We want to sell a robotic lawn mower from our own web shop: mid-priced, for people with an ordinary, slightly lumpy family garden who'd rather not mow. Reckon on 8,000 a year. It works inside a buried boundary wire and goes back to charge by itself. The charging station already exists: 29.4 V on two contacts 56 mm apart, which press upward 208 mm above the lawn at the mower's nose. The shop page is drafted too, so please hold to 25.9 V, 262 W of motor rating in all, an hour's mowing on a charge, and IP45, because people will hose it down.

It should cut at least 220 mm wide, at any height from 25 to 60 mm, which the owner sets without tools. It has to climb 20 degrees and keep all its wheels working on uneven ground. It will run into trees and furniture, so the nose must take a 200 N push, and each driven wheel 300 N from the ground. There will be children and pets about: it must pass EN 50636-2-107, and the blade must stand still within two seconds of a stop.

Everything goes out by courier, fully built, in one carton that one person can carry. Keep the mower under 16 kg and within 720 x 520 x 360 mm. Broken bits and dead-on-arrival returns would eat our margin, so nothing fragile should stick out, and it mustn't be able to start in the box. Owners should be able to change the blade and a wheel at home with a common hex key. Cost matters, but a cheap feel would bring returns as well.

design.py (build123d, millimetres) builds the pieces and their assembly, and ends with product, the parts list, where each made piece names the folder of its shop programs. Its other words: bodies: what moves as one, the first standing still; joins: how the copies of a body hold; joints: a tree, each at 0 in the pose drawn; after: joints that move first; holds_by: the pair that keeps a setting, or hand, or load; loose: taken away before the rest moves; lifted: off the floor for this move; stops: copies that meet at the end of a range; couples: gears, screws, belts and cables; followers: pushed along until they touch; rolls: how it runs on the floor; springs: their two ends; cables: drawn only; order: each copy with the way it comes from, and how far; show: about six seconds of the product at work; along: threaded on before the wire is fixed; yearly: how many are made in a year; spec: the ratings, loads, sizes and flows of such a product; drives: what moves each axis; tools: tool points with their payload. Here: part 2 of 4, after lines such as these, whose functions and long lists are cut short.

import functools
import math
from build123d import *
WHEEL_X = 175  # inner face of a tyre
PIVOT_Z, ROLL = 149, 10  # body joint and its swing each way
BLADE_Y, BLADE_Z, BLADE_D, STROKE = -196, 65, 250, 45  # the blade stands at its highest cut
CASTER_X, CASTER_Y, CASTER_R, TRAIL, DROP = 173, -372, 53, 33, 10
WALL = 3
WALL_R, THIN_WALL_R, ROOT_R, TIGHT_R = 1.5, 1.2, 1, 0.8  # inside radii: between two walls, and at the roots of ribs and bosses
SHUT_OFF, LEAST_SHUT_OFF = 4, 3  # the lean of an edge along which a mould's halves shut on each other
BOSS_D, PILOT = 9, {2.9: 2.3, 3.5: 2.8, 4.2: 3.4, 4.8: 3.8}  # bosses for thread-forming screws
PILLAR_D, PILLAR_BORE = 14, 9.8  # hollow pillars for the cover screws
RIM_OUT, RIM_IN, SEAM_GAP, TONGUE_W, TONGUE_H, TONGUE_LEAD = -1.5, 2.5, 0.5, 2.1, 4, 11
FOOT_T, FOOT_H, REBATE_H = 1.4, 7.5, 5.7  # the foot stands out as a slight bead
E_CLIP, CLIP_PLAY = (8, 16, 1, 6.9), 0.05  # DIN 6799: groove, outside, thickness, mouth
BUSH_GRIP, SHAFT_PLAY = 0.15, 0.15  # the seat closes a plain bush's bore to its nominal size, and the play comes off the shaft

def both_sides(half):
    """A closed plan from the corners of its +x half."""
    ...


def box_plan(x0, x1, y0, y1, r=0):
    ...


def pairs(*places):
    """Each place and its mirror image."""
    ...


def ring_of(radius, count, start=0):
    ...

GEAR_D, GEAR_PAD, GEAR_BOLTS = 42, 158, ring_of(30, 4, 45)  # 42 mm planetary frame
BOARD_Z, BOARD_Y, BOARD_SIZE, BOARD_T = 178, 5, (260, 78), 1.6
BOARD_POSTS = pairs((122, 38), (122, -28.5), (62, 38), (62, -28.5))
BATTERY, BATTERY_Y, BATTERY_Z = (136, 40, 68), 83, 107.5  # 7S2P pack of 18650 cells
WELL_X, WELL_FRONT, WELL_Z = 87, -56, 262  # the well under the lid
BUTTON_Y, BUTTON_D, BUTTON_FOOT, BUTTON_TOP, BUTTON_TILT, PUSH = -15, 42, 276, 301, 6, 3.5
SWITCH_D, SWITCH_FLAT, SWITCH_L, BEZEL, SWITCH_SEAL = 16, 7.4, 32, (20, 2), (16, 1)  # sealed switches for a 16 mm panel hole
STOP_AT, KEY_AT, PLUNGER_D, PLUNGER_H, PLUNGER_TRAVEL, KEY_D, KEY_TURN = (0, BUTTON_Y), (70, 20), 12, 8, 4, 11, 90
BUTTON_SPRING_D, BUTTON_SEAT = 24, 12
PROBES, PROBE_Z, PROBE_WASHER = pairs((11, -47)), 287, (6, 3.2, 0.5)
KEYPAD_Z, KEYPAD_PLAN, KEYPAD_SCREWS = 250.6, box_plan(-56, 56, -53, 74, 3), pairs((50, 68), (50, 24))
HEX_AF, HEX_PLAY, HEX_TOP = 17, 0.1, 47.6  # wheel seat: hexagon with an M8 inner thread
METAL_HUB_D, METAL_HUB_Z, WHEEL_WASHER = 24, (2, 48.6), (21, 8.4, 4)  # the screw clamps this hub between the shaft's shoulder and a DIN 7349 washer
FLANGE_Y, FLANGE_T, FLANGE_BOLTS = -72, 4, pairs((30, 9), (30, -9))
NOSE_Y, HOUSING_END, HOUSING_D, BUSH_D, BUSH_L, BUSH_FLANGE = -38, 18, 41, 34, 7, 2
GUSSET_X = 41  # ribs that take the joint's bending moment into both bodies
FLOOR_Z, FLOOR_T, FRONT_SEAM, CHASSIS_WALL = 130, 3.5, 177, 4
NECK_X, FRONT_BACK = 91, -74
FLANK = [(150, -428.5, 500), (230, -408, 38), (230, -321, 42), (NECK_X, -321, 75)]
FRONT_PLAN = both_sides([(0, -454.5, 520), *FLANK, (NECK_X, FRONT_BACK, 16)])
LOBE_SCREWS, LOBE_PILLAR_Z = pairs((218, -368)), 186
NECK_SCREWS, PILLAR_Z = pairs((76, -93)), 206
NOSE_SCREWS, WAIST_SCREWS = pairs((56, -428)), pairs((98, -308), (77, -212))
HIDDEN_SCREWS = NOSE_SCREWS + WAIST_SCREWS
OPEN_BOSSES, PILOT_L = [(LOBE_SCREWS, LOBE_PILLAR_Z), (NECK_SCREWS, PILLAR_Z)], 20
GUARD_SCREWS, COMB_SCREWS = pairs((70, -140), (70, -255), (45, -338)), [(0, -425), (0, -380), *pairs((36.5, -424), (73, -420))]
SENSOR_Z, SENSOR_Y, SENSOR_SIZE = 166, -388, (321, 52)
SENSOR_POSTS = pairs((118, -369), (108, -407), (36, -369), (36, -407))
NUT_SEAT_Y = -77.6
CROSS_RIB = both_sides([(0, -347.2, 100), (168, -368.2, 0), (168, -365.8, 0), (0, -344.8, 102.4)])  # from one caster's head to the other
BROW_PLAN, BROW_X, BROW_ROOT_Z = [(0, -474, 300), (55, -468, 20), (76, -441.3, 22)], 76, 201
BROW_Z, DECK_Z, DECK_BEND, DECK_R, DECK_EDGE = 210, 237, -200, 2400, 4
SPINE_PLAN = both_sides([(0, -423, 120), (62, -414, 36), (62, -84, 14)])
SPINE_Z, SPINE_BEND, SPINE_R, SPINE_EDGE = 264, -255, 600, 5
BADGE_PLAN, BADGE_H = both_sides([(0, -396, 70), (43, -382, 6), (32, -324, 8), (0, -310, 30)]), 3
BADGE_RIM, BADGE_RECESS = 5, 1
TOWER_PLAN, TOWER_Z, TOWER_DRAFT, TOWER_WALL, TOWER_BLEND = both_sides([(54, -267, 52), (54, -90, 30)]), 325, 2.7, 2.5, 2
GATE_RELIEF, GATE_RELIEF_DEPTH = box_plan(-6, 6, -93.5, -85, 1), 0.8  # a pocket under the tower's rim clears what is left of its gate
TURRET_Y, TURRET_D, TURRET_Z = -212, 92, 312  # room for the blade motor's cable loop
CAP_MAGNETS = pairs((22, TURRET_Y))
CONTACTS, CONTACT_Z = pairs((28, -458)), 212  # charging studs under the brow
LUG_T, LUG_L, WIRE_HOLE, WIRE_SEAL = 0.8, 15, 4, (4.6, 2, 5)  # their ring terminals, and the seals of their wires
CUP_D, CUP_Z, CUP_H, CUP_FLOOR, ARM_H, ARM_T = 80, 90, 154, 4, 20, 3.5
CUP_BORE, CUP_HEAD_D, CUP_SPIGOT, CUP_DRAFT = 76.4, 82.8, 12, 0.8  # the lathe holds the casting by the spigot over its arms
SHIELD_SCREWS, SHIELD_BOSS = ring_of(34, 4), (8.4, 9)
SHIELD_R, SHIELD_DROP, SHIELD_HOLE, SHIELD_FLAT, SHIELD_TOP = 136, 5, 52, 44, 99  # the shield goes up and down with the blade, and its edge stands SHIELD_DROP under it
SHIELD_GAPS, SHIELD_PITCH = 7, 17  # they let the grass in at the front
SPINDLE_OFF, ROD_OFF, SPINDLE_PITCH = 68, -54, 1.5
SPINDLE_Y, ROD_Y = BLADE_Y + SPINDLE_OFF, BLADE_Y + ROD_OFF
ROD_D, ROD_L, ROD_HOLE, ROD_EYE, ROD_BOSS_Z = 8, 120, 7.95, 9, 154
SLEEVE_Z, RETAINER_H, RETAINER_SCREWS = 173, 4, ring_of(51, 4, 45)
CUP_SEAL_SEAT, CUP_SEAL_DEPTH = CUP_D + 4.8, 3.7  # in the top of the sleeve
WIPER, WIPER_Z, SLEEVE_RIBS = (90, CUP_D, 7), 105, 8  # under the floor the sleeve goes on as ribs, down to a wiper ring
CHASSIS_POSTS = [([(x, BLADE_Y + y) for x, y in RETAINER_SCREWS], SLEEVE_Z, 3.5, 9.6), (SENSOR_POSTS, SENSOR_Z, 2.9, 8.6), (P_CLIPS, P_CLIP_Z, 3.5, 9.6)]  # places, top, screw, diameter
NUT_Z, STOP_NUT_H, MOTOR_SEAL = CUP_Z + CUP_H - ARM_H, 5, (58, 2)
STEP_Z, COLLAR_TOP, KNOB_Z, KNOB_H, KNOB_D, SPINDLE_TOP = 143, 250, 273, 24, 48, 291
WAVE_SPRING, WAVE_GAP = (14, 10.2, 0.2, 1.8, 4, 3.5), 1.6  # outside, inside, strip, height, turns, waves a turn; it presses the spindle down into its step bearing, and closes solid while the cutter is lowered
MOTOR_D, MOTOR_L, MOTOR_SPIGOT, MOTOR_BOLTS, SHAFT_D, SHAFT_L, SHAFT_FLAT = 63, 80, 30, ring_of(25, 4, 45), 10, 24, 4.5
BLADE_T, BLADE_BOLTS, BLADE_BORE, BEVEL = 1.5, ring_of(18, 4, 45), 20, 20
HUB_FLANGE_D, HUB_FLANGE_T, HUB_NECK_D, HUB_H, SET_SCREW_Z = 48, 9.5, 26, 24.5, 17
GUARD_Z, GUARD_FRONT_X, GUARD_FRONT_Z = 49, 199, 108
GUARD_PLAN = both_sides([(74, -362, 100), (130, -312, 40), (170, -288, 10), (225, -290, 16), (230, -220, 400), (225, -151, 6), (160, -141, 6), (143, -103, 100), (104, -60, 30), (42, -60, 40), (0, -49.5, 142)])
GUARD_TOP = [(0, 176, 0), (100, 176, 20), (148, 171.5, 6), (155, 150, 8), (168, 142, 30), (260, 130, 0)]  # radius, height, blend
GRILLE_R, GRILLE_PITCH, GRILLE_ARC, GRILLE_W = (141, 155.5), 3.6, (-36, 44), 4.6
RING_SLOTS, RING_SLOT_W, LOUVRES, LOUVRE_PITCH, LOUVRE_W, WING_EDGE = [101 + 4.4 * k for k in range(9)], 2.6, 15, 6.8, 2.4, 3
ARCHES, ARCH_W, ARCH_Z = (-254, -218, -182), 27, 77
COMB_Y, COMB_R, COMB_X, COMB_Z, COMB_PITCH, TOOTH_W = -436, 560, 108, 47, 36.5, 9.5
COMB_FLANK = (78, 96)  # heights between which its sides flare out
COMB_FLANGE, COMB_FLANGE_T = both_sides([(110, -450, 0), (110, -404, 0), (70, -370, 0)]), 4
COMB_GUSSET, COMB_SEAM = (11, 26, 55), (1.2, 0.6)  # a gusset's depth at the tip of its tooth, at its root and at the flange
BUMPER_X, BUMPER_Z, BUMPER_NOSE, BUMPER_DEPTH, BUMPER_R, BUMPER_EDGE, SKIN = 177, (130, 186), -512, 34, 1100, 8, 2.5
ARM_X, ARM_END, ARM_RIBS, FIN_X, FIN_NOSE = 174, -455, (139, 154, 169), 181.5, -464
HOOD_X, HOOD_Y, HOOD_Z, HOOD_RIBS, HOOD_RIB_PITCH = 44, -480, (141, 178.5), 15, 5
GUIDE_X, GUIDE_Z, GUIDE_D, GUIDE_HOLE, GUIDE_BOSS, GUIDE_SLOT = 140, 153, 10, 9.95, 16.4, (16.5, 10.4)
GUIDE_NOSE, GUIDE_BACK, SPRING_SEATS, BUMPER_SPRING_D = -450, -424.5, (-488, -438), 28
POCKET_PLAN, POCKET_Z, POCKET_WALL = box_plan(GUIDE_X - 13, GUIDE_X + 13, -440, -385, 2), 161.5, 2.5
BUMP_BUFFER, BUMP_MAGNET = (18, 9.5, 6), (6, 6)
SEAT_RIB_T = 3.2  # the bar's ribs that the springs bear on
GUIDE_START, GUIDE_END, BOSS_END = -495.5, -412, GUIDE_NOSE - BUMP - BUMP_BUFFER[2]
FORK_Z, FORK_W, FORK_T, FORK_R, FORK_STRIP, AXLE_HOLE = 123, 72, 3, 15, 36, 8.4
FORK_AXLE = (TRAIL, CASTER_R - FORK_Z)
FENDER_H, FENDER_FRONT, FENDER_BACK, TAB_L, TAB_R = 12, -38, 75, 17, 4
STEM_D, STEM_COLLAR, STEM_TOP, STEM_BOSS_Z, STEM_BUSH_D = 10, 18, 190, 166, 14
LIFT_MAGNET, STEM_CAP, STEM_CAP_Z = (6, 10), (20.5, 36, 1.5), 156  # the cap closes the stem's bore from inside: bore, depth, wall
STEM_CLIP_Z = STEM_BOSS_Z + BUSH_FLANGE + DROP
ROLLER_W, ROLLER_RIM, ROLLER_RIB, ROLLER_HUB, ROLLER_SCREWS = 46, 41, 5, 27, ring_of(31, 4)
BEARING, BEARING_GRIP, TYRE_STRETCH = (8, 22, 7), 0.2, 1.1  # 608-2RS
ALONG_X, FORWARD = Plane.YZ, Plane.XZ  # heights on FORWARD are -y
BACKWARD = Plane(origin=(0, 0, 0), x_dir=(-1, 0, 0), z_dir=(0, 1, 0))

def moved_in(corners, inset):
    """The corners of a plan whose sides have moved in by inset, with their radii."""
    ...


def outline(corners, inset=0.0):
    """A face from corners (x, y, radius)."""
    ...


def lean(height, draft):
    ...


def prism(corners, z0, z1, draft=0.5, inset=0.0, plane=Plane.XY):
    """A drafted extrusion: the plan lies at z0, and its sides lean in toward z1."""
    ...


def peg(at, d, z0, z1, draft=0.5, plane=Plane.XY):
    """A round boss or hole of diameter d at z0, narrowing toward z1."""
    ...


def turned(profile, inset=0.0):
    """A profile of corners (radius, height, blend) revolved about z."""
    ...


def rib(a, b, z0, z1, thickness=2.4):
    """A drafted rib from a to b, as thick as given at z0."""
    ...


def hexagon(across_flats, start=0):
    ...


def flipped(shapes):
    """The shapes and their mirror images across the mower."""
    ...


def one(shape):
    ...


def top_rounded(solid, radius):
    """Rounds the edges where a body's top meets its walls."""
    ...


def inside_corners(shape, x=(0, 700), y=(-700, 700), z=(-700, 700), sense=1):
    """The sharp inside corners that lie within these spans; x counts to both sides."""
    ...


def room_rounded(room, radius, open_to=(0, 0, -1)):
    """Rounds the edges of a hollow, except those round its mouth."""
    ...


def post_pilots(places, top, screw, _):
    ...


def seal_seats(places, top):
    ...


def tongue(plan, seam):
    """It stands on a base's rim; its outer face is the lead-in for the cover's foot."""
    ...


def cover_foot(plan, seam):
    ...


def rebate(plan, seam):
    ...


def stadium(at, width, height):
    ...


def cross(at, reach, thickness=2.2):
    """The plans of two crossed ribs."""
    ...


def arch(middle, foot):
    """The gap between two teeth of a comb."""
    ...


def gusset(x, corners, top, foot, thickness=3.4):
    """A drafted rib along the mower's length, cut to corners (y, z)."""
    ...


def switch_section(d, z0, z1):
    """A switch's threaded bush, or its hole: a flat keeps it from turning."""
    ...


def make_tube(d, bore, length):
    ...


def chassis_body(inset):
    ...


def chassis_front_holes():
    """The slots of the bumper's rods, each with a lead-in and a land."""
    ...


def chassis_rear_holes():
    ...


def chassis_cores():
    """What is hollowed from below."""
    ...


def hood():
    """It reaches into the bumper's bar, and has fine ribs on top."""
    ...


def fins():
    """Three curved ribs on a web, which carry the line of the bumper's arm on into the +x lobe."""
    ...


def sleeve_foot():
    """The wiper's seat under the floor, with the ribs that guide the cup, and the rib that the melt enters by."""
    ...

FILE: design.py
def make_chassis():
    floor, guide, shoulder = FLOOR_Z + FLOOR_T, (GUIDE_X, GUIDE_Z), HOOD_Z[1] - 7
    roof, trough = hood().split(Plane.XY.offset(shoulder), Keep.BOTH)
    with BuildPart() as chassis:
        add(chassis_body(0))
        # the hood, the fins and the guides for the bumper's rods, with rounded roots
        add([trough, *flipped([fins(), prism(stadium(guide, *(size + 2 * WALL + 0.4 for size in GUIDE_SLOT)), 425, -GUIDE_NOSE, 0.5, 0, FORWARD)])])
        fillet([edge for edge in inside_corners(chassis.part, x=(0, FIN_X + 4), y=(GUIDE_NOSE, -420)) if (edge @ 0.5).Z < shoulder - 1], ROOT_R)
        add([roof, *flipped([peg((208, -412.5), 8, FRONT_SEAM - SEAM_GAP, ARM_RIBS[0] + 3, 1)])])
        # the ribs that seat and centre the bumper's springs, and seats for the pivot's flange
        ribs = [(plan, SPRING_SEATS[1]) for plan in cross(guide, BUMPER_SPRING_D / 2 + 1)] + [(cross(guide, BUMPER_SPRING_D / 2 - 2)[1], SPRING_SEATS[1] - 8)]
        add(flipped([prism(plan, 425, -nose, 0.5, 0, FORWARD) for plan, nose in ribs]))
        add([peg((0, PIVOT_Z), 37.5, FLANGE_Y - 3, FLANGE_Y, 1, BACKWARD), *(peg((x, PIVOT_Z + z), 11, FLANGE_Y - 3, FLANGE_Y, 1, BACKWARD) for x, z in FLANGE_BOLTS)])
        add(chassis_body(CHASSIS_WALL), mode=Mode.SUBTRACT)
        add([tongue(FRONT_PLAN, FRONT_SEAM), sleeve_foot()])
        # the pockets of the bumper's rods, whose front walls the clips bear on
        add(flipped([one(chassis_body(CHASSIS_WALL / 2) & prism(POCKET_PLAN, POCKET_Z + POCKET_WALL, FLOOR_Z, -0.5, -POCKET_WALL))]))
        # floor ribs, and gussets ahead of the pivot's flange
        add([rib((-GUIDE_X + 12, -394), (GUIDE_X - 12, -394), floor, floor + 12), prism(CROSS_RIB, floor, floor + 12)])
        add(flipped([rib((42, BLADE_Y), (90, BLADE_Y), floor, floor + 12), rib((20, -234), (20, -445), floor, floor + 12)]))
        add(flipped([rib((CASTER_X, CASTER_Y), LOBE_SCREWS[0], floor, floor + 20), rib((CASTER_X, -322), (CASTER_X, -421), floor, floor + 20)]))
        taper = prism([(FRONT_BACK, floor), (FRONT_BACK, floor + 38), (FRONT_BACK - 8, floor + 38), (-158, floor + 14), (-158, floor)], 30, 50, 0, 0, ALONG_X)
        add(flipped([one(taper & rib((GUSSET_X, FRONT_BACK - 0.5), (RETAINER_SCREWS[0][0], -159), floor, floor + 40, 3))]))
        # sleeve of the cutter, step bearing of its spindle, foot of its guide rod, caster heads
        add([peg((0, BLADE_Y), CUP_D + 8.8, floor, SLEEVE_Z), peg((0, SPINDLE_Y), 15, floor, STEP_Z), peg((0, ROD_Y), 15, floor, ROD_BOSS_Z)])
        add(flipped([peg((-CASTER_X, CASTER_Y), STEM_BUSH_D + 8, floor, STEM_BOSS_Z), peg(LOBE_SCREWS[0], 11, floor, LOBE_PILLAR_Z)]))
        add([peg(at, PILLAR_D, floor, PILLAR_Z) for at in NECK_SCREWS + HIDDEN_SCREWS])
        add([peg(at, BOSS_D, floor, FLOOR_Z + 19) for at in GUARD_SCREWS + COMB_SCREWS])
        add([peg(at, d, floor, top) for places, top, _, d in CHASSIS_POSTS for at in places])
        fillet([edge for edge in inside_corners(chassis.part) if (edge @ 0.5).Z < POCKET_Z and chassis_body(CHASSIS_WALL - 1).is_inside(edge @ 0.5)], TIGHT_R)
        fillet([edge for edge in inside_corners(chassis.part, z=(FLOOR_Z, FLOOR_Z)) if (edge @ 0.5 - (0, BLADE_Y, FLOOR_Z)).length > WIPER[0] / 2 + 1], ROOT_R)
        # ties from the sleeve to the bosses round it, and flats for the nuts of the pivot
        add(rib((0, ROD_Y), (0, BLADE_Y - CUP_D / 2 - 2), floor, ROD_BOSS_Z, 4))
        add([rib((x * 0.83, BLADE_Y + y * 0.83), (x * 0.94, BLADE_Y + y * 0.94), floor, SLEEVE_Z - 2, 3) for x, y in RETAINER_SCREWS])
        add(flipped([prism(box_plan(FLANGE_BOLTS[0][0] - 5.5, FLANGE_BOLTS[0][0] + 5.5, NUT_SEAT_Y, FLANGE_Y - 3), floor - 1, PIVOT_Z + 15, 0)]))
        add([peg((0, BLADE_Y), CUP_D + 0.4, FLOOR_Z, SLEEVE_Z, -0.5), peg((0, SPINDLE_Y), 8.2, STEP_Z, floor, 0), peg((0, ROD_Y), ROD_HOLE, ROD_BOSS_Z, floor, 0)], mode=Mode.SUBTRACT)
        add([peg((0, BLADE_Y), CUP_SEAL_SEAT, SLEEVE_Z, SLEEVE_Z - CUP_SEAL_DEPTH), *(pilot for posts in CHASSIS_POSTS for pilot in post_pilots(*posts))], mode=Mode.SUBTRACT)
        add(seal_seats(NECK_SCREWS + HIDDEN_SCREWS, PILLAR_Z) + seal_seats(LOBE_SCREWS, LOBE_PILLAR_Z), mode=Mode.SUBTRACT)
        add(chassis_cores() + chassis_front_holes() + chassis_rear_holes(), mode=Mode.SUBTRACT)
    return chassis.part


def under_slope(z, bend, radius):
    """All that lies under a top which is level behind bend, and falls forward from there on an arc."""
    end = -500
    arc = Edge.make_tangent_arc((-250, bend, z), (0, -1, 0), (-250, end, z - radius + math.sqrt(radius**2 - (end - bend) ** 2)))
    rest = [arc @ 1, (-250, end, 150), (-250, 0, 150), (-250, 0, z), arc @ 0]
    return Solid.extrude(Face(Wire([arc, *(Edge.make_line(a, b) for a, b in zip(rest, rest[1:]))])), (500, 0, 0))


@functools.cache
def front_body(inset):
    """The front cover's solid; inside, the brow is a room of its own."""
    plan = FRONT_PLAN if inset else both_sides([*BROW_PLAN, *FLANK, (NECK_X, FRONT_BACK, 16)])
    deck = top_rounded(one(prism(plan, FRONT_SEAM, 245, 1, inset) & under_slope(DECK_Z - inset, DECK_BEND, DECK_R)), DECK_EDGE - inset)
    spine = top_rounded(one(prism(SPINE_PLAN, 218, 270, 2.5, inset) & under_slope(SPINE_Z - inset, SPINE_BEND, SPINE_R)), SPINE_EDGE - inset)
    badge = one(prism(BADGE_PLAN, 240, 270, 3, inset - 1) & under_slope(SPINE_Z + BADGE_H - inset, SPINE_BEND, SPINE_R))
    turret = top_rounded(peg((0, TURRET_Y), TURRET_D - 2 * inset, 250, TURRET_Z - inset, 2), 9 - inset)
    body = one(deck.fuse(spine))
    if not inset:
        foot = [edge for edge in body.edges() if 222 < edge.center().Z < DECK_Z + 0.1 and all(spine.distance_to(edge @ t) + deck.distance_to(edge @ t) < 1e-3 for t in (0, 0.5, 1))]
        field = prism(BADGE_PLAN, 270, 240, 3, BADGE_RIM) - under_slope(SPINE_Z + BADGE_H - BADGE_RECESS, SPINE_BEND, SPINE_R)
        body, badge = one(body.fillet(3, foot)), top_rounded(badge, 1.5) - field
    return one(body.fuse(badge, turret))


def under_brow():
    """The brow's underside falls toward the wall."""
    side = [(-510, FRONT_SEAM - 1), (-430, FRONT_SEAM - 1), (-430, BROW_ROOT_Z), (-442, BROW_ROOT_Z), (-464, BROW_Z), (-510, BROW_Z)]
    return one(prism(side, -2 * BROW_X, 2 * BROW_X, 0, 0, ALONG_X) & prism(box_plan(-BROW_X, BROW_X, -520, -420), FRONT_SEAM - 1, BROW_Z + 1, SHUT_OFF))


def brow_room(inset):
    """The hollow under the brow; the wall behind it leans out, so that the core can form it."""
    plan = both_sides([*BROW_PLAN[:2], (BROW_PLAN[2][0] + 8.4, -430.6, 0)])
    return one(prism(plan, BROW_ROOT_Z - 1, 230, 1, inset + 0.4) & under_slope(DECK_Z - inset, DECK_BEND, DECK_R))


def contact_wire_holes():
    """Drilled through the wall behind the brow."""
    return [(x, -440, 215) for x in (4, -4)]


def front_cover_holes():
    """The spindle's bearing, and the pilot holes that show in the deck's corners."""
    pilots = [peg(at, PILOT[4.2], z, foot + PILOT_L) for places, foot in OPEN_BOSSES for at in places for z in (foot, DECK_Z)]
    return [peg((0, SPINDLE_Y), 10.2, KNOB_Z, COLLAR_TOP, 0), peg((0, SPINDLE_Y), 11.6, COLLAR_TOP + WAVE_GAP, COLLAR_TOP + WAVE_GAP + 2.2, 20), *pilots]


def make_front_cover(drilled=True):
    with BuildPart() as cover:
        add([front_body(0), cover_foot(FRONT_PLAN, FRONT_SEAM)])
        fillet(inside_corners(cover.part, y=(TURRET_Y - TURRET_D / 2, TURRET_Y + TURRET_D / 2), z=(SPINE_Z - 1, SPINE_Z)), WALL_R)
        # the wall behind the brow leans out, and is eased on the inside to match
        wall, ceiling = prism(FRONT_PLAN, FRONT_SEAM, 230, -0.5, -FOOT_T - 0.05), under_slope(DECK_Z - WALL, DECK_BEND, DECK_R)
        eased = top_rounded(one(prism(FRONT_PLAN, FRONT_SEAM, 245, 0.5, WALL - 0.6) & ceiling), WALL_R) & prism(box_plan(-BROW_X - 9, BROW_X + 9, -460, -420), FRONT_SEAM, 230)
        add([under_brow() - wall, room_rounded(one(brow_room(WALL) - wall), WALL_R)], mode=Mode.SUBTRACT)
        add([front_body(WALL), eased, rebate(FRONT_PLAN, FRONT_SEAM)], mode=Mode.SUBTRACT)
        # bosses for the cover's screws and the charging studs
        inside = under_slope(DECK_Z - 1, DECK_BEND, DECK_R)
        add([inside & peg(at, BOSS_D - 0.6, LOBE_PILLAR_Z, 240, -0.5) for at in LOBE_SCREWS] + [inside & peg(at, BOSS_D - 0.6, PILLAR_Z, 240, -0.5) for at in NECK_SCREWS + HIDDEN_SCREWS])
        fillet([edge for at in LOBE_SCREWS + NECK_SCREWS + HIDDEN_SCREWS for edge in inside_corners(cover.part, y=(at[1] - 5, at[1] + 5), z=(BROW_Z, DECK_Z - WALL)) if (edge @ 0.5).X * at[0] > 0 and edge.length > BOSS_D], TIGHT_R)
        add([inside & peg(at, 11, CONTACT_Z, 240, -0.5) for at in CONTACTS])
        # collar that locates the tower, bearing of the height spindle, magnet seats
        collar = prism(TOWER_PLAN, SPINE_Z - 1, SPINE_Z + 5, TOWER_DRAFT, TOWER_BLEND + TOWER_WALL + 0.2) - prism(TOWER_PLAN, SPINE_Z + 5, SPINE_Z - 1, 1, TOWER_BLEND + TOWER_WALL + 2.4)
        add(collar & prism(box_plan(-60, 60, TURRET_Y + 20, 0), SPINE_Z - 1, SPINE_Z + 5))
        add([peg((0, SPINDLE_Y), 17, SPINE_Z, KNOB_Z - 0.5), peg((0, SPINDLE_Y), 18, SPINE_Z - WALL, COLLAR_TOP + WAVE_GAP)])
        add([peg(at, 10.5, TURRET_Z - WALL, TURRET_Z - WALL - 2) for at in CAP_MAGNETS])
        add([ceiling & peg(at, PILOT[4.2], PILLAR_Z, 240) for at in HIDDEN_SCREWS] + [ceiling & peg(at, 5.9, CONTACT_Z, 240, 0) for at in CONTACTS], mode=Mode.SUBTRACT)
        add(front_cover_holes() + [peg(at, 6.1, TURRET_Z, TURRET_Z - 3, 0) for at in CAP_MAGNETS], mode=Mode.SUBTRACT)
        add(prism(GATE_RELIEF, SPINE_Z, SPINE_Z - GATE_RELIEF_DEPTH, 10), mode=Mode.SUBTRACT)
        if drilled:
            add([peg((x, z), WIRE_HOLE, -y, -y + 10, 0, FORWARD) for x, y, z in contact_wire_holes()], mode=Mode.SUBTRACT)
    return cover.part


@functools.cache
def tower_body(inset):
    return top_rounded(prism(TOWER_PLAN, SPINE_Z, TOWER_Z - inset, TOWER_DRAFT, inset + TOWER_BLEND), 3.5 - inset)


def make_tower():
    with BuildPart() as tower:
        add([tower_body(0), prism(TOWER_PLAN, SPINE_Z, SPINE_Z + 0.6, 1), prism(TOWER_PLAN, SPINE_Z + 0.6, SPINE_Z + 6, 28, lean(0.6, 1))])
        add(tower_body(TOWER_WALL), mode=Mode.SUBTRACT)
        add([peg(at, 10, TOWER_Z - TOWER_WALL, TURRET_Z) for at in CAP_MAGNETS])
        add([peg(at, d, TURRET_Z, z, 0) for at in CAP_MAGNETS for d, z in ((6.1, TURRET_Z + 3), (5, TOWER_Z - TOWER_WALL))], mode=Mode.SUBTRACT)
    return tower.part


def contact_profile():
    """A domed head below z = 0 on a knurled shank."""
    return [(0, -3.5, 0), (6.5, -3.5, 3), (6.5, 0, 0), (3, 0, 0), (3, 7.5, 0), (2.5, 8, 0), (0, 8, 0)]


def make_charging_stud():
    with BuildPart() as stud:
        add(turned(contact_profile()))
    return stud.part


@functools.cache
def guard_body(inset, edge_r=0):
    top = moved_in([*GUARD_TOP, (260, 0, 0), (0, 0, 0)], inset)
    top = [(0, top[0][1], 0), *top[1:-1], (0, top[-1][1], 0)]
    body = one(prism(GUARD_PLAN, GUARD_Z, 180, 1, inset) & Pos(0, BLADE_Y) * turned(top))
    if edge_r:
        walls = [face for face in body.faces() if abs(face.normal_at().Z) < 0.1]
        rim = [edge for face in walls for edge in face.edges() if edge.center().Z > GUARD_FRONT_Z and sum(edge in other.edges() for other in walls) == 1]
        body = one(body.fillet(edge_r, rim))
    pocket = both_sides([(0, -454.5, 520), *FLANK, (NECK_X, -40, 0)])
    return one(body - prism(pocket, FLOOR_Z - inset, 180, -1, -1.5 - inset))


def guard_vents():
    """Slots over the ring's shoulder, rings of slots on its top, and the louvres of the wing; +x side."""
    first, last = GRILLE_ARC
    slot = prism(box_plan(*GRILLE_R, -GRILLE_W / 2, GRILLE_W / 2), 177, 143, 1)
    cuts = [slot.rotate(Axis.Z, first + k * GRILLE_PITCH) for k in range(int((last - first) / GRILLE_PITCH) + 1)]
    for radius in RING_SLOTS:
        reach, half = math.degrees(math.acos((NECK_X + 6) / radius)) - 2, RING_SLOT_W / 2
        count = max(round(reach / 10), 1)
        section = Plane.XZ * outline([(radius - half, 177), (radius + half, 177), (radius + half - 0.3, 168), (radius - half + 0.3, 168)])
        cuts += [Solid.revolve(section, 2 * reach / count - 1.4, Axis.Z).rotate(Axis.Z, -reach + 2 * reach * k / count + 0.7) for k in range(count)]
    cuts = [Pos(0, BLADE_Y) * cut for cut in cuts]
    way = Vector(math.cos(math.radians(33)), -math.sin(math.radians(33)))
    for k in range(-3, LOUVRES):
        end, length = Vector(216 + min(k, 0) * 9.3, -277 + max(k, 0) * LOUVRE_PITCH), 46 - 2.6 * k if k >= 0 else 46 + 8.5 * k
        cuts.append(rib(tuple(end - way * length)[:2], tuple(end)[:2], 143, 128, LOUVRE_W))
    return cuts


def guard_openings():
    """The arches of the side combs, and the front, which is open for the grass and the casters."""
    front = both_sides([(GUARD_FRONT_X + lean(GUARD_FRONT_Z - GUARD_Z + 1, SHUT_OFF), GUARD_Z - 1, 0), (GUARD_FRONT_X, GUARD_FRONT_Z, 6)])
    return [*flipped([prism(arch(y, GUARD_Z), 215, 260, 0, 0, ALONG_X) for y in ARCHES]), prism(front, 272, 400, 0, 0, FORWARD)]


def make_guard():
    with BuildPart() as guard:
        add(guard_body(0, WING_EDGE))
        fillet(inside_corners(guard.part), WALL_R)
        add(room_rounded(guard_body(WALL, WALL_R), THIN_WALL_R), mode=Mode.SUBTRACT)
        teeth = [y + (ARCHES[1] - ARCHES[0]) / 2 for y in ARCHES]
        add(flipped([guard_body(1) & rib((219, y), (232, y), 136, GUARD_Z, 3.4) for y in teeth]))
        add(guard_openings() + flipped(guard_vents()), mode=Mode.SUBTRACT)
        add([peg((0, BLADE_Y), WIPER[0] + 15, FLOOR_Z, FLOOR_Z - WALL, 0), *(peg(at, 4.6, FLOOR_Z, FLOOR_Z - WALL, 0) for at in GUARD_SCREWS)], mode=Mode.SUBTRACT)
        # ways to the front cover's screws, and room for the pivot's flange
        add([peg(at, 11, FLOOR_Z, FLOOR_Z - WALL, 0) for at in NECK_SCREWS + WAIST_SCREWS], mode=Mode.SUBTRACT)
        add(prism(box_plan(-32, 32, FLANGE_Y - 1, FLANGE_Y + FLANGE_T + 1, 2), FLOOR_Z, FLOOR_Z - WALL, 0), mode=Mode.SUBTRACT)
    return guard.part


def comb_body(inset):
    """All that lies behind the comb's face and under its top."""
    return peg((0, COMB_Y + COMB_R), 2 * (COMB_R - inset), COMB_Z, FLOOR_Z - COMB_FLANGE_T * bool(inset), 1).rotate(Axis((0, COMB_Y + COMB_R, 0), (0, 0, 1)), 90)


def comb_gaps(reach=445):
    return [prism(arch(k * COMB_PITCH, COMB_Z), 410, reach, 0, 0, FORWARD) for k in range(-2, 3)]


def comb_face():
    edge = 2.5 * COMB_PITCH + TOOTH_W / 2
    waist, shoulder = COMB_FLANK
    return both_sides([(edge, COMB_Z, 2), (edge + lean(waist - COMB_Z, SHUT_OFF), waist, 30), (COMB_X - lean(FLOOR_Z - shoulder, SHUT_OFF), shoulder, 10), (COMB_X, FLOOR_Z, 0)])


def make_comb():
    """Deep gussets carry a knock on the teeth to the screws behind the face, and to the chassis's floor."""
    tip, root, top = COMB_GUSSET
    with BuildPart() as comb:
        add(comb_body(0))
        add(prism(box_plan(-COMB_X - 12, COMB_X + 12, -450, -360), COMB_Z, FLOOR_Z, 0), mode=Mode.INTERSECT)
        add(comb_body(3.5), mode=Mode.SUBTRACT)
        for x in [(k + 0.5) * COMB_PITCH for k in range(-3, 3)]:
            face = COMB_Y + COMB_R - math.sqrt(COMB_R**2 - x**2)
            # the outer ones stay clear of the casters' swing
            share = 0.65 if abs(x) > 2 * COMB_PITCH else 1
            side = [(face + 2.5, FLOOR_Z - 1), (face + 2.5, COMB_Z), (face + tip, COMB_Z), (face + root * share, ARCH_Z), (face + top * share, FLOOR_Z - 1)]
            add(gusset(x, side, FLOOR_Z - 1, COMB_Z, 4))
        fillet(inside_corners(comb.part), WALL_R)
        add(prism(comb_face(), 360, 450, 0, 0, FORWARD), mode=Mode.INTERSECT)
        add(prism(COMB_FLANGE, FLOOR_Z, COMB_Z - 1, 0.5), mode=Mode.INTERSECT)
        seam = one(prism(box_plan(-COMB_SEAM[0] / 2, COMB_SEAM[0] / 2, COMB_Y - 1, COMB_Y + 5), COMB_Z, FLOOR_Z, 0) - Pos(0, COMB_SEAM[1]) * comb_body(0))
        add([seam, *comb_gaps(), *(peg(at, 4.6, FLOOR_Z, FLOOR_Z - COMB_FLANGE_T, 0) for at in COMB_SCREWS)], mode=Mode.SUBTRACT)
    return comb.part


def behind_bumper(depth):
    """All that lies so far behind the bumper's curved face."""
    return peg((0, BUMPER_NOSE + BUMPER_R), 2 * (BUMPER_R - depth), 100, 220, 0)


@functools.cache
def bumper_body(inset):
    body = one(prism(box_plan(-BUMPER_X, BUMPER_X, *BUMPER_Z, BUMPER_EDGE + 1), 460, 520, 1, inset, FORWARD) & behind_bumper(inset))
    body = one(body.fillet(BUMPER_EDGE - inset, body.faces().sort_by(lambda face: face.normal_at().Y)[0].edges()))
    return one(body - behind_bumper(BUMPER_DEPTH))


def make_bumper_skin():
    with BuildPart() as skin:
        add(bumper_body(0))
        add(bumper_body(SKIN), mode=Mode.SUBTRACT)
    return skin.part


def make_bumper_bar():
    within = bumper_body(SKIN + 1) + behind_bumper(BUMPER_DEPTH)
    with BuildPart() as bar:
        add(bumper_body(SKIN))
        # the bays between its cross ribs
        bays = bumper_body(SKIN + WALL) - [prism(box_plan(x - 1.2, x + 1.2, *BUMPER_Z), 520, 450, 0.5, -0.2, FORWARD) for x in (-110, -80, -50, 50, 80, 110)]
        add([room_rounded(bay, ROOT_R, (0, 1, 0)) for bay in bays.solids()], mode=Mode.SUBTRACT)
        # the ribbed arms
        web, tip = ARM_X - 9.5, ARM_X - 0.6
        arm = [(web, ARM_RIBS[0] - 1.7), *[p for z in ARM_RIBS for p in ((web + 3.2, z - 1.7), (tip, z - 1.7), (tip, z + 1.7), (web + 3.2, z + 1.7))][1:-1], (web, ARM_RIBS[-1] + 1.7)]
        add(flipped([one(prism(arm, -ARM_END, 520, -0.5, 0.25, FORWARD) & within)]))
        # bosses for the guide rods, each on a cross of ribs that seats its spring and spreads a knock
        at, half = (GUIDE_X, GUIDE_Z), SEAT_RIB_T / 2
        seat = [box_plan(110, web + 1, GUIDE_Z - half, GUIDE_Z + half), box_plan(GUIDE_X - half, GUIDE_X + half, BUMPER_Z[0] + SKIN + 2, BUMPER_Z[1] - SKIN - 2)]
        add(flipped([one(within & boss) for boss in (peg(at, GUIDE_BOSS, -BOSS_END, 520, -0.5, FORWARD), *(prism(plan, -SPRING_SEATS[0], 520, -0.5, 0, FORWARD) for plan in seat))]))
        fillet(inside_corners(bar.part, x=(110, web + 1), y=(BUMPER_NOSE, SPRING_SEATS[0])), TIGHT_R)
        add(flipped([one(within & prism(plan, -SPRING_SEATS[0] - 6, 520, -0.5, 0, FORWARD)) for plan in cross(at, BUMPER_SPRING_D / 2 - 2.2, SEAT_RIB_T - 0.4)]))
        add(flipped([peg(at, GUIDE_HOLE, -BOSS_END, -GUIDE_START, 0, FORWARD), peg(at, GUIDE_HOLE, -GUIDE_START, 2.8 - GUIDE_START, 59, FORWARD)]), mode=Mode.SUBTRACT)
    return bar.part


def groove_corners(r, d, z, width):
    return [(r, z), (d / 2, z), (d / 2, z + width), (r, z + width)]


GUIDE_GROOVE = (E_CLIP[0], GUIDE_BACK - GUIDE_START, E_CLIP[2] + CLIP_PLAY)  # diameter, start, width


def guide_rod_profile(grooved=True):
    """From its knurled tip at z = 0; a groove for the clip, and a pocket for the magnet."""
    r, length, pocket = GUIDE_D / 2, GUIDE_END - GUIDE_START, BUMP_MAGNET[0] / 2 + 0.05
    notch, floor = groove_corners(r, *GUIDE_GROOVE) * grooved, length - BUMP_MAGNET[1]
    return [(0, 0), (r - 0.6, 0), (r, 0.6), *notch, (r, length - 0.6), (r - 0.6, length), (pocket, length), (pocket, floor), (0, floor)]


def make_guide_rod():
    with BuildPart() as rod:
        add(turned(guide_rod_profile()))
    return rod.part


def make_bumper_buffer():
    return make_tube(*BUMP_BUFFER)


BUMPER_SPRING = dict(wire=1.8, outer=BUMPER_SPRING_D, active_coils=5, free_length=60, fitted_length=SPRING_SEATS[1] - SPRING_SEATS[0])
BUTTON_SPRING = dict(wire=1.3, outer=BUTTON_SPRING_D, active_coils=4, free_length=36, fitted_length=BUTTON_FOOT + BUTTON_SEAT - WELL_Z)


def make_spring(sizes):
    return make_tube(sizes["outer"], sizes["outer"] - 2 * sizes["wire"], sizes["fitted_length"])


def make_bumper_spring():
    return make_spring(BUMPER_SPRING)


def make_button_spring():
    return make_spring(BUTTON_SPRING)


# ---- Caster
def fork_leg(outer):
    """A leg from the end of the big bend, with its fender up to the tab's bend: y, z, radius. The outer leg sweeps back to the axle, the inner one drops straight."""
    (y, z), half, start = FORK_AXLE, FORK_STRIP / 2, -FORK_R - FORK_T
    top, bottom, nose = z + FENDER_H / 2, z - FENDER_H / 2, FENDER_FRONT + TAB_R + FORK_T
    front = [(-half, -36, 25), (y - 27, top, 1.5)] if outer else [(-half, top, 3)]
    return [(-half, start, 0), *front, (nose, top, 0), (nose, bottom, 0), (y - 18, bottom, 2), (y - 11, z - 17, 14), (y + 11, z - 17, 14), (y + 18, bottom, 2), (FENDER_BACK, bottom, 3),
            (FENDER_BACK, top + 9, 3), (FENDER_BACK - 8, top + 9, 3), (FENDER_BACK - 8, top, 2), (y + 18, top, 2), (y + 11, z + 17, 14), (half, -38, 14), (half, start, 0)]


def make_fork():
    """The outer leg lies toward +x."""
    side, (y, z), bend = FORK_W / 2, FORK_AXLE, FORK_R + FORK_T
    with BuildPart() as fork:
        bridge = both_sides([(side, -bend - 1, 0), (side, 0, bend)])
        with BuildSketch(Plane.XZ):
            add(outline(bridge))
            add(outline(both_sides([(side - FORK_T, -bend - 1, 0), (side - FORK_T, -FORK_T, FORK_R)])), mode=Mode.SUBTRACT)
        extrude(amount=FORK_STRIP / 2, both=True)
        add([prism(fork_leg(True), side - FORK_T, side, 0, 0, ALONG_X), prism(fork_leg(False), -side, -side + FORK_T, 0, 0, ALONG_X)])
        nose = FENDER_FRONT + TAB_R + FORK_T + 1
        tab = [(side, nose, 0), (side - FORK_T, nose, 0), (side - FORK_T, FENDER_FRONT + FORK_T, TAB_R), (side - TAB_L, FENDER_FRONT + FORK_T, 0), (side - TAB_L, FENDER_FRONT, 0), (side, FENDER_FRONT, TAB_R + FORK_T)]
        add(flipped([prism(tab, z - FENDER_H / 2, z + FENDER_H / 2, 0)]))
        add([peg((0, 0), STEM_D + 0.2, 0, -FORK_T, 0), peg((y, z), AXLE_HOLE, -side, side, 0, ALONG_X)], mode=Mode.SUBTRACT)
    return fork.part


def make_left_fork():
    return make_fork()


def make_right_fork():
    with BuildPart() as fork:
        add(mirror(make_fork(), Plane.YZ, mode=Mode.PRIVATE))
    return fork.part

def stem_profile(grooved=True):
    """From the fork's top face: a spigot to weld, a collar, a groove for the clip, a pocket for the magnet."""
    r, collar, top = (STEM_D - SHAFT_PLAY) / 2, FLOOR_Z - BUSH_FLANGE - FORK_Z, STEM_TOP - FORK_Z
    pocket, floor = LIFT_MAGNET[0] / 2 + 0.05, top - LIFT_MAGNET[1]
    notch = groove_corners(r, E_CLIP[0], STEM_CLIP_Z - FORK_Z, E_CLIP[2] + CLIP_PLAY) * grooved
    return [(0, -FORK_T - 1), (r - 0.5, -FORK_T - 1), (r, -FORK_T - 0.5), (r, 0), (STEM_COLLAR / 2, 0), (STEM_COLLAR / 2, collar), (r, collar), *notch, (r, top - 0.5), (r - 0.5, top), (pocket, top), (pocket, floor), (0, floor)]


def make_caster_stem():
    with BuildPart() as stem:
        add(turned(stem_profile()))
    return stem.part


def make_caster_tyre():
    """Its bore is stretched onto the rim, and its rib is held between the wheel's halves."""
    half, rib_half, bore = ROLLER_W / 2, ROLLER_RIB / 2, ROLLER_RIM - TYRE_STRETCH
    with BuildPart() as tyre:
        with BuildSketch(Plane.XZ):
            with BuildLine():
                tread = ThreePointArc((CASTER_R - 7.5, -half), (CASTER_R, 0), (CASTER_R - 7.5, half))
                Polyline(tread @ 1, (bore - 0.3, half), (bore, rib_half), (ROLLER_RIM - 5, rib_half), (ROLLER_RIM - 5, -rib_half), (bore, -rib_half), (bore - 0.3, -half), tread @ 0)
            make_face()
        revolve(axis=Axis.Z)
    return tyre.part


ROLLER_SCREW_Z = 21.5
ROLLER_GATE, ROLLER_GATE_PAD = ring_of(14.5, 4, 45)[0], 4.6  # the melt enters by a pad beside the bearing, where nothing touches the wheel


def roller_half(screwed_from_here):
    """Half a caster wheel, from the middle plane outward."""
    seat, half, bore = ROLLER_HUB - BEARING[2], ROLLER_W / 2, (BEARING[1] - BEARING_GRIP) / 2
    section = [(9.4, 0, 0), (13.2, 0, 0), (13.5, ROLLER_HUB - 3, 1), (ROLLER_RIM - 3.2, half - 2.6, 1), (ROLLER_RIM - 2.8, ROLLER_RIB / 2, 0), (ROLLER_RIM, ROLLER_RIB / 2, 0),
               (ROLLER_RIM - 0.3, half, 1), (14, ROLLER_HUB, 0), (BEARING[1] / 2 + 0.5, ROLLER_HUB, 0), (bore, ROLLER_HUB - 1, 0), (bore, seat, 0), (9.6, seat, 0)]
    with BuildPart() as half_wheel:
        add(turned(section))
        add([*(peg(at, 8.6, half - 0.5, 0) for at in ROLLER_SCREWS), peg(ROLLER_GATE, ROLLER_GATE_PAD, ROLLER_HUB, ROLLER_HUB - 1.5, -10)])
        if screwed_from_here:
            add([peg(at, 7, ROLLER_HUB, ROLLER_SCREW_Z, 0) for at in ROLLER_SCREWS] + [peg(at, 4.2, 0, ROLLER_SCREW_Z) for at in ROLLER_SCREWS], mode=Mode.SUBTRACT)
        else:
            add([peg(at, PILOT[3.5], 0, ROLLER_SCREW_Z) for at in ROLLER_SCREWS], mode=Mode.SUBTRACT)
    return half_wheel.part


def make_outer_caster_half():
    return roller_half(True)


def make_inner_caster_half():
    return roller_half(False)


SPACER, SIDE_SPACER_L, MIDDLE_SPACER_L = (12, 9), FORK_W / 2 - FORK_T - ROLLER_HUB, 2 * (ROLLER_HUB - BEARING[2])


def make_side_spacer():
    return make_tube(*SPACER, SIDE_SPACER_L)


def make_middle_spacer():
    return make_tube(*SPACER, MIDDLE_SPACER_L)


# ---- Cutter, built about the blade's axis
CUP_TURNED, CUP_GATE_PAD = CUP_H - ARM_H - 1, box_plan(36, 43, -14, 14)  # the length of the sliding face, and a straight edge for the gate


def cup_room():
    room = peg((0, 0), CUP_BORE, CUP_H + CUP_SPIGOT, CUP_FLOOR, CUP_DRAFT)
    return one(room.fillet(1.5, room.edges().group_by(Axis.Z)[0]))


def cup_profile():
    """The turned face, from its lead-in up to the head: radius, z."""
    return [(CUP_D / 2 - 1.2, 0), (CUP_D / 2, 2.5), (CUP_D / 2, CUP_TURNED)]


def make_motor_cup(machined=True):
    """A die casting, whose floor leads the motor's heat into the blade's draught."""
    foot, plate, (boss_d, boss_h) = CUP_H - ARM_H, CUP_H - ARM_T, SHIELD_BOSS
    with BuildPart() as cup:
        add([peg((0, 0), CUP_HEAD_D, CUP_H, 0, 0.45), peg((0, 0), CUP_HEAD_D - 0.6, CUP_H, CUP_H + CUP_SPIGOT, 1.5)])
        # the arm with the nut's thread, the eye on the guide rod, and the bosses that carry the shield
        add([prism([(-18, 30), (18, 30), (8.5, SPINDLE_OFF), (-8.5, SPINDLE_OFF)], CUP_H, plate, 3), prism([(-7, ROD_OFF), (7, ROD_OFF), (12, -35), (-12, -35)], CUP_H, plate, 3)])
        add([prism(box_plan(-2.2, 2.2, ROD_OFF, SPINDLE_OFF), CUP_H, foot + 1.5, 1.5), peg((0, SPINDLE_OFF), 19, CUP_H, foot, 1.5), peg((0, ROD_OFF), 16, CUP_H, foot + 1.5, 1.5)])
        add([peg(at, boss_d, 0, -boss_h, 2) for at in SHIELD_SCREWS] + [prism(CUP_GATE_PAD, CUP_H, plate)])
        add(cup_room(), mode=Mode.SUBTRACT)
        # groove for the O-ring under the motor's face, outside its screws
        middle = sum(MOTOR_SEAL) / 2
        add(turned([(middle - 1.45, CUP_FLOOR), (middle - 1.25, CUP_FLOOR - 1.5), (middle + 1.25, CUP_FLOOR - 1.5), (middle + 1.45, CUP_FLOOR)]), mode=Mode.SUBTRACT)
        add([peg((0, 0), MOTOR_SPIGOT + 0.2, CUP_FLOOR, 0, -5), *(peg(at, 5.3, CUP_FLOOR, 0, -5) for at in MOTOR_BOLTS)], mode=Mode.SUBTRACT)
        if machined:
            add(turned([*cup_profile(), (CUP_D, CUP_TURNED), (CUP_D, 0)]), mode=Mode.SUBTRACT)
            add([peg((0, SPINDLE_OFF), 10, CUP_H, foot, 0), peg((0, ROD_OFF), ROD_EYE, CUP_H, foot, 0)], mode=Mode.SUBTRACT)
            add([peg(at, d, -boss_h, depth - boss_h, 0) for at in SHIELD_SCREWS for d, depth in ((4, 8.5), (3.3, 10.3))], mode=Mode.SUBTRACT)
    return cup.part


SHIELD_EDGE, SHIELD_SEAT = BLADE_Z - SHIELD_DROP, CUP_Z - SHIELD_BOSS[1]


@functools.cache
def shield_body(inset):
    """A dish that rises from its seat and turns down round the blade's tips."""
    top = [(0, SHIELD_SEAT, 0), (SHIELD_FLAT, SHIELD_SEAT, 20), (SHIELD_R - 24, SHIELD_TOP, 20), (SHIELD_R - 1, SHIELD_TOP, 14), (SHIELD_R, SHIELD_EDGE, 0)]
    inside = moved_in([*top, (0, SHIELD_EDGE, 0)], inset)
    return turned([(0, inside[0][1], 0), *inside[1:-2], (inside[-2][0], SHIELD_EDGE, 0), (0, SHIELD_EDGE, 0)])


def shield_gaps():
    gap = prism(arch(0, SHIELD_EDGE), SHIELD_R - 10, SHIELD_R + 5, 0, 0, FORWARD)
    return [gap.rotate(Axis.Z, (k - (SHIELD_GAPS - 1) / 2) * SHIELD_PITCH) for k in range(SHIELD_GAPS)]


def make_blade_shield():
    with BuildPart() as shield:
        add(shield_body(0))
        add([shield_body(WALL), *shield_gaps()], mode=Mode.SUBTRACT)
        add([peg(at, d, SHIELD_SEAT, SHIELD_SEAT - WALL, 0) for places, d in (([(0, 0)], SHIELD_HOLE), (SHIELD_SCREWS, 4.5)) for at in places], mode=Mode.SUBTRACT)
    return shield.part


def cutter_rod_profile():
    """From its knurled foot at z = 0."""
    r = ROD_D / 2
    return [(0, 0), (r - 0.6, 0), (r, 0.6), (r, ROD_L - 0.6), (r - 0.6, ROD_L), (0, ROD_L)]


def make_cutter_rod():
    with BuildPart() as rod:
        add(turned(cutter_rod_profile()))
    return rod.part


def make_seal_ring():
    """Guides the cup, and keeps its O-ring in the sleeve."""
    bore = CUP_D / 2 + 0.2
    with BuildPart() as ring:
        add(peg((0, 0), CUP_D + 11, 0, RETAINER_H, 1))
        add([peg(at, 14, 0, WALL, 1) for at in RETAINER_SCREWS])
        add(turned([(0, 0), (bore + 0.05, 0), (bore, RETAINER_H - 0.7), (bore + 0.7, RETAINER_H), (0, RETAINER_H)]), mode=Mode.SUBTRACT)
        add([peg(at, 3.9, 0, WALL, 0) for at in RETAINER_SCREWS], mode=Mode.SUBTRACT)
    return ring.part


SPINDLE_FOOT, SPINDLE_FLAT, FLAT_L, SEAL_Z = FLOOR_Z + FLOOR_T, 3.5, 15, 260
THREAD_TOP = CUP_Z + CUP_H


def spindle_profile():
    """Journal, M10 thread, relief, collar, and the upper journal with its O-ring groove: radius, z."""
    return [(3.5, SPINDLE_FOOT), (4, SPINDLE_FOOT + 0.5), (4, STEP_Z + 2), (5, STEP_Z + 3), (5, THREAD_TOP - 3), (4, THREAD_TOP - 3), (4, THREAD_TOP), (8, THREAD_TOP), (8, COLLAR_TOP), (5, COLLAR_TOP),
            (5, SEAL_Z), (3.9, SEAL_Z), (3.9, SEAL_Z + 2), (5, SEAL_Z + 2), (5, SPINDLE_TOP - 0.5), (4.5, SPINDLE_TOP)]


def make_height_spindle():
    with BuildPart() as spindle:
        add(turned([(0, SPINDLE_FOOT), *spindle_profile(), (0, SPINDLE_TOP)]))
        add(prism(box_plan(SPINDLE_FLAT, 6, -6, 6), SPINDLE_TOP - FLAT_L, SPINDLE_TOP, 0), mode=Mode.SUBTRACT)
        add([peg((0, 0), 4, SPINDLE_TOP, SPINDLE_TOP - 10, 0), peg((0, 0), 3.3, SPINDLE_TOP, SPINDLE_TOP - 13, 0)], mode=Mode.SUBTRACT)
    return spindle.part


def knob_body(inset):
    lobes = [(x, y, (5, 9)[k % 2]) for k in range(12) for x, y in [ring_of(KNOB_D / 2 + (2.5, -5)[k % 2], 12)[k]]]
    return top_rounded(prism(lobes, 0, KNOB_H - inset, 1, inset), 3 - inset)


def make_height_knob():
    seat = SPINDLE_TOP - KNOB_Z
    with BuildPart() as knob:
        add(knob_body(0))
        add(knob_body(2.5), mode=Mode.SUBTRACT)
        add(peg((0, 0), 16, KNOB_H - 1, 0))
        add(peg((0, 0), 10.5, 0, seat) - prism(box_plan(SPINDLE_FLAT + 0.1, 6, -6, 6), seat, seat - FLAT_L + 0.5), mode=Mode.SUBTRACT)
        add([peg((0, 0), 4.5, seat, KNOB_H, 0), peg((0, 0), 9, KNOB_H, seat + 3)], mode=Mode.SUBTRACT)
    return knob.part


HUB_WEB = CUP_Z + CUP_FLOOR - SHAFT_L - BLADE_Z - BLADE_T


def hub_profile():
    """From the spigot in the blade up to the neck, which forms a labyrinth in the cup's floor: radius, z."""
    spigot, flange, neck = BLADE_BORE / 2 - 0.05, HUB_FLANGE_D / 2, HUB_NECK_D / 2
    return [(spigot - 0.4, -BLADE_T), (spigot, 0.4 - BLADE_T), (spigot, 0), (flange, 0), (flange, HUB_FLANGE_T - 0.5), (flange - 0.5, HUB_FLANGE_T), (neck, HUB_FLANGE_T), (neck, HUB_H - 0.5), (neck - 0.5, HUB_H)]


def make_blade_hub():
    with BuildPart() as hub:
        add(turned([(2.75, -BLADE_T), *hub_profile(), (SHAFT_D / 2 + 0.5, HUB_H), (SHAFT_D / 2, HUB_H - 0.5), (SHAFT_D / 2, HUB_WEB), (2.75, HUB_WEB)]))
        add([peg(at, 5, 0, HUB_FLANGE_T, 0) for at in BLADE_BOLTS] + [peg((0, SET_SCREW_Z), 5, 0, HUB_NECK_D / 2, 0, ALONG_X)], mode=Mode.SUBTRACT)
    return hub.part


BLADE_TIP, BLADE_HEEL, BLADE_ROOT = 10, (70, 25), 22  # half width at a tip, end of an edge, corner between two arms
TIP_X = math.sqrt((BLADE_D / 2) ** 2 - BLADE_TIP**2)


def blade_plan():
    x, y = BLADE_HEEL
    arm = [(x, -y, 0), (TIP_X, -BLADE_TIP, 0), (TIP_X, BLADE_TIP, 0), (x, y, 0), (BLADE_ROOT, BLADE_ROOT, 15)]
    return [(*tuple(Vector(x, y).rotate(Axis.Z, 90 * k))[:2], r) for k in range(4) for x, y, r in arm]


def blade_edges():
    """Both edges of each arm, with the steel on their left; each bevel runs out past its heel."""
    way = (Vector(BLADE_HEEL) - Vector(TIP_X, BLADE_TIP)).normalized()
    tip, heel = Vector(TIP_X, BLADE_TIP) - way * 3, Vector(BLADE_HEEL) + way * 14
    edges = [(tip, heel), (Vector(heel.X, -heel.Y), Vector(tip.X, -tip.Y))]
    return [[tuple(end.rotate(Axis.Z, 90 * k))[:2] for end in edge] for k in range(4) for edge in edges]


def make_blade():
    with BuildPart() as blade:
        extrude(outline(blade_plan()), BLADE_T)
        with Locations((0, 0, BLADE_T)):
            Hole(BLADE_BORE / 2)
        with Locations(*[(x, y, BLADE_T) for x, y in BLADE_BOLTS]):
            Hole(2.75)
        width = (BLADE_T + 1) / math.tan(math.radians(BEVEL))
        for a, b in blade_edges():
            run = Vector(*b) - Vector(*a)
            across = Plane(origin=a, x_dir=Vector(-run.Y, run.X).normalized(), z_dir=run.normalized())
            add(prism([(0, 0), (width, BLADE_T + 1), (-1, BLADE_T + 1), (-1, 0)], 0, run.length, 0, 0, across), mode=Mode.SUBTRACT)
    return blade.part


def make_board(plan, holes, windows=()):
    with BuildPart() as board:
        extrude(outline(plan), BOARD_T)
        with Locations(*[(x, y, BOARD_T) for x, y in holes]):
            Hole(1.6)
        for x, y, d in windows:
            with Locations((x, y, BOARD_T)):
                Hole(d / 2)
    return board.part


MAIN_PLAN, MAIN_HOLES = box_plan(-BOARD_SIZE[0] / 2, BOARD_SIZE[0] / 2, -BOARD_SIZE[1] / 2, BOARD_SIZE[1] / 2, 3), [(x, y - BOARD_Y) for x, y in BOARD_POSTS]
SENSOR_PLAN, SENSOR_HOLES = box_plan(-SENSOR_SIZE[0] / 2, SENSOR_SIZE[0] / 2, -SENSOR_SIZE[1] / 2, SENSOR_SIZE[1] / 2, 3), [(x, y - SENSOR_Y) for x, y in SENSOR_POSTS]
# Keyed, latching connectors: length, width and height of the header, and the plug's height above it
MOTOR_PLUG, POWER_PLUG, KEYPAD_PLUG = (18, 9.6, 12.8, 10), (18.4, 12.5, 14.8, 12), (13.9, 4.5, 6, 3)
LINK_PLUG, SWITCH_PLUG, CHARGE_PLUG = ((length, 7.4, 9.9, 9) for length in (18.6, 12.6, 6.6))
MAIN_HEADERS = dict(left=(96, 28), right=(-96, 28), blade=(42, 28), battery=(0, 28), link=(-42, 28), keypad=(-44, -32), switch=(-82, -31))
SENSOR_HEADERS, KEYPAD_HEADER = dict(link=(0, 14), charge=(0, -14)), (-30, 10)
MAIN_FUSE, POWER_PITCH, POWER_PEGS = (4.9, 16), 5.7, pairs((10.87, 3.18))  # the Mega-Fit header's contacts and pegs
KEYPAD_WINDOW = (*STOP_AT, SWITCH_D + 4)  # the stop switch passes through


def make_main_board():
    x0, y0 = MAIN_HEADERS["battery"]
    contacts = [(x0 + k * POWER_PITCH, y0 + side * POWER_PITCH / 2, 1.8) for k in (-1, 0, 1) for side in (1, -1)]
    return make_board(MAIN_PLAN, MAIN_HOLES, [*contacts, *((x0 + x, y0 + y, 3) for x, y in POWER_PEGS), (*MAIN_FUSE, 2.4)])


def make_sensor_board():
    return make_board(SENSOR_PLAN, SENSOR_HOLES)


def make_keypad_board():
    return make_board(KEYPAD_PLAN, KEYPAD_SCREWS + PROBES, [KEYPAD_WINDOW])


# ---- Bought parts
def make_header(length, width, height, _):
    with BuildPart() as header:
        Box(length, width, height, align=(Align.CENTER, Align.CENTER, Align.MIN))
        add(prism(plug_nose(length, width), 2, height, 0), mode=Mode.SUBTRACT)
    return header.part


def plug_nose(length, width):
    """One corner is cut off as the key."""
    x, y = length / 2 - 0.8, width / 2 - 0.8
    return [(-x, -y), (x, -y), (x, y - 1.2), (x - 1.2, y), (-x, y)]


def make_plug(length, width, height, grip):
    with BuildPart() as plug:
        add([prism(plug_nose(length, width), 2, height, 0, -0.015), prism(box_plan(-length / 2, length / 2, -width / 2, width / 2), height, height + grip, 0)])
        add(prism([(width / 2, height + grip - 1), (width / 2, height - 3), (width / 2 + 1.2, height - 3), (width / 2 + 2.2, height + grip - 1)], -1.7, 1.7, 0, 0, ALONG_X))
    return plug.part


def switch_case():
    """From the panel's face: bezel, threaded bush, contact block."""
    return peg((0, 0), BEZEL[0], 0, BEZEL[1], 0) + switch_section(SWITCH_D, 0, -12) + peg((0, 0), SWITCH_D - 2, -12, -SWITCH_L, 0)


def make_stop_switch():
    with BuildPart() as switch:
        add(switch_case())
        add([peg((0, 0), PLUNGER_D + 0.1, BEZEL[1], -3, 0), peg((0, 0), PLUNGER_D + 1.2, -3, -4 - PLUNGER_TRAVEL, 0)], mode=Mode.SUBTRACT)
    return switch.part


def make_stop_plunger():
    with BuildPart() as plunger:
        add([peg((0, 0), PLUNGER_D, PLUNGER_H, -3, 0), peg((0, 0), PLUNGER_D + 1, -3, -4, 0)])
    return plunger.part


def make_key_switch():
    with BuildPart() as switch:
        add(switch_case())
        quadrant = peg((0, 0), KEY_D + 2.4, -5.9, -8.1, 0) & prism(box_plan(-1, KEY_D, -1, KEY_D), -5.9, -8.1, 0)
        add([peg((0, 0), KEY_D + 0.1, BEZEL[1], -8.1, 0), quadrant], mode=Mode.SUBTRACT)
    return switch.part


def make_key():
    with BuildPart() as key:
        add([peg((0, 0), KEY_D, BEZEL[1], -8, 0), prism(box_plan(0, KEY_D / 2 + 1, -1, 1), -6, -8, 0)])
        add(prism(both_sides([(3.5, BEZEL[1], 0), (3.5, 6, 0), (9, 8, 3), (9, 20, 5)]), -1.2, 1.2, 0, 0, FORWARD))
        add(peg((0, 15.5), 4, -2, 2, 0, FORWARD), mode=Mode.SUBTRACT)
    return key.part


def make_lip_seal(d, shaft, width):
    """A cased ring, whose lip at z = 0 bears on the shaft."""
    r, lip = d / 2, shaft / 2 - 0.2
    with BuildPart() as seal:
        add(turned([(lip, 0), (r - 0.4, 0), (r, 0.4), (r, width), (r - 1.4, width), (r - 1.4, 1.4), (lip + 1, 1.4), (lip, 0.6)]))
    return seal.part


GEAR_L, GEAR_FLANGE, LEAD_Z, END_CAP = 130, 6, -118, (30, 19)  # the lead folds onto the end cap to pass the tub's opening


def make_gearmotor_case():
    """From the flange's seat: bearing nose, flange, three planetary stages, adapter, motor, end cap with the Hall sensors."""
    r, cap, step = GEAR_D / 2, END_CAP[0] / 2, END_CAP[1] - GEAR_L
    with BuildPart() as case:
        add(turned([(0, -GEAR_L), (cap, -GEAR_L), (cap, step), (r - 1, step), (r, step + 1), (r, -62), (r - 1, -62), (r - 1, -54), (r, -54), (r, 0), (16, 0), (16, 14), (10.05, 14), (10.05, -10), (0, -10)]))
        with BuildSketch():
            RectangleRounded(56, 56, 6)
            Circle(15, mode=Mode.SUBTRACT)
            with Locations(*GEAR_BOLTS):
                Circle(2.75, mode=Mode.SUBTRACT)
        extrude(amount=GEAR_FLANGE)
    return case.part


SHAFT_SHOULDER, SHAFT_END = WHEEL_X + METAL_HUB_Z[0] - GEAR_PAD, WHEEL_X + HEX_TOP - GEAR_PAD


def make_gearmotor_shaft():
    with BuildPart() as shaft:
        add([peg((0, 0), 20, -10, 14.5, 0), peg((0, 0), 25, 14.5, SHAFT_SHOULDER, 0), prism(hexagon(HEX_AF), SHAFT_SHOULDER, SHAFT_END, 0)])
        add(peg((0, 0), 8, SHAFT_END, SHAFT_END - 20, 0), mode=Mode.SUBTRACT)
    return shaft.part


def make_blade_motor_case():
    r = MOTOR_D / 2
    with BuildPart() as case:
        add(turned([(5.05, -2), (MOTOR_SPIGOT / 2, -2), (MOTOR_SPIGOT / 2, 0), (r, 0), (r, 12), (r - 1.5, 12), (r - 1.5, MOTOR_L - 10), (r, MOTOR_L - 10), (r, MOTOR_L - 1), (r - 1, MOTOR_L), (0, MOTOR_L), (0, 60), (5.05, 60)]))
        add([peg(at, 5, 0, 11, 0) for at in MOTOR_BOLTS], mode=Mode.SUBTRACT)
    return case.part


def make_blade_motor_shaft():
    with BuildPart() as shaft:
        add(peg((0, 0), SHAFT_D - 0.03, -SHAFT_L, 60, 0))
        add([prism(box_plan(SHAFT_FLAT, 6, -6, 6), -SHAFT_L, -4, 0), peg((0, 0), 5, -SHAFT_L, 12 - SHAFT_L, 0)], mode=Mode.SUBTRACT)
    return shaft.part


def make_battery():
    with BuildPart() as pack:
        Box(*BATTERY, align=(Align.CENTER, Align.CENTER, Align.MIN))
        fillet(pack.edges().filter_by(Axis.Z), 9)
    return pack.part


def make_bush(shaft, d, flange):
    """The flange lies below z = 0; the bore is drawn as the seat closes it."""
    bore = shaft / 2
    with BuildPart() as bush:
        add(turned([(bore, -BUSH_FLANGE + 0.5), (bore + 0.5, -BUSH_FLANGE), (flange / 2, -BUSH_FLANGE), (flange / 2, 0), (d / 2, 0), (d / 2, BUSH_L - 1), (d / 2 - 0.5, BUSH_L), (bore, BUSH_L)]))
    return bush.part
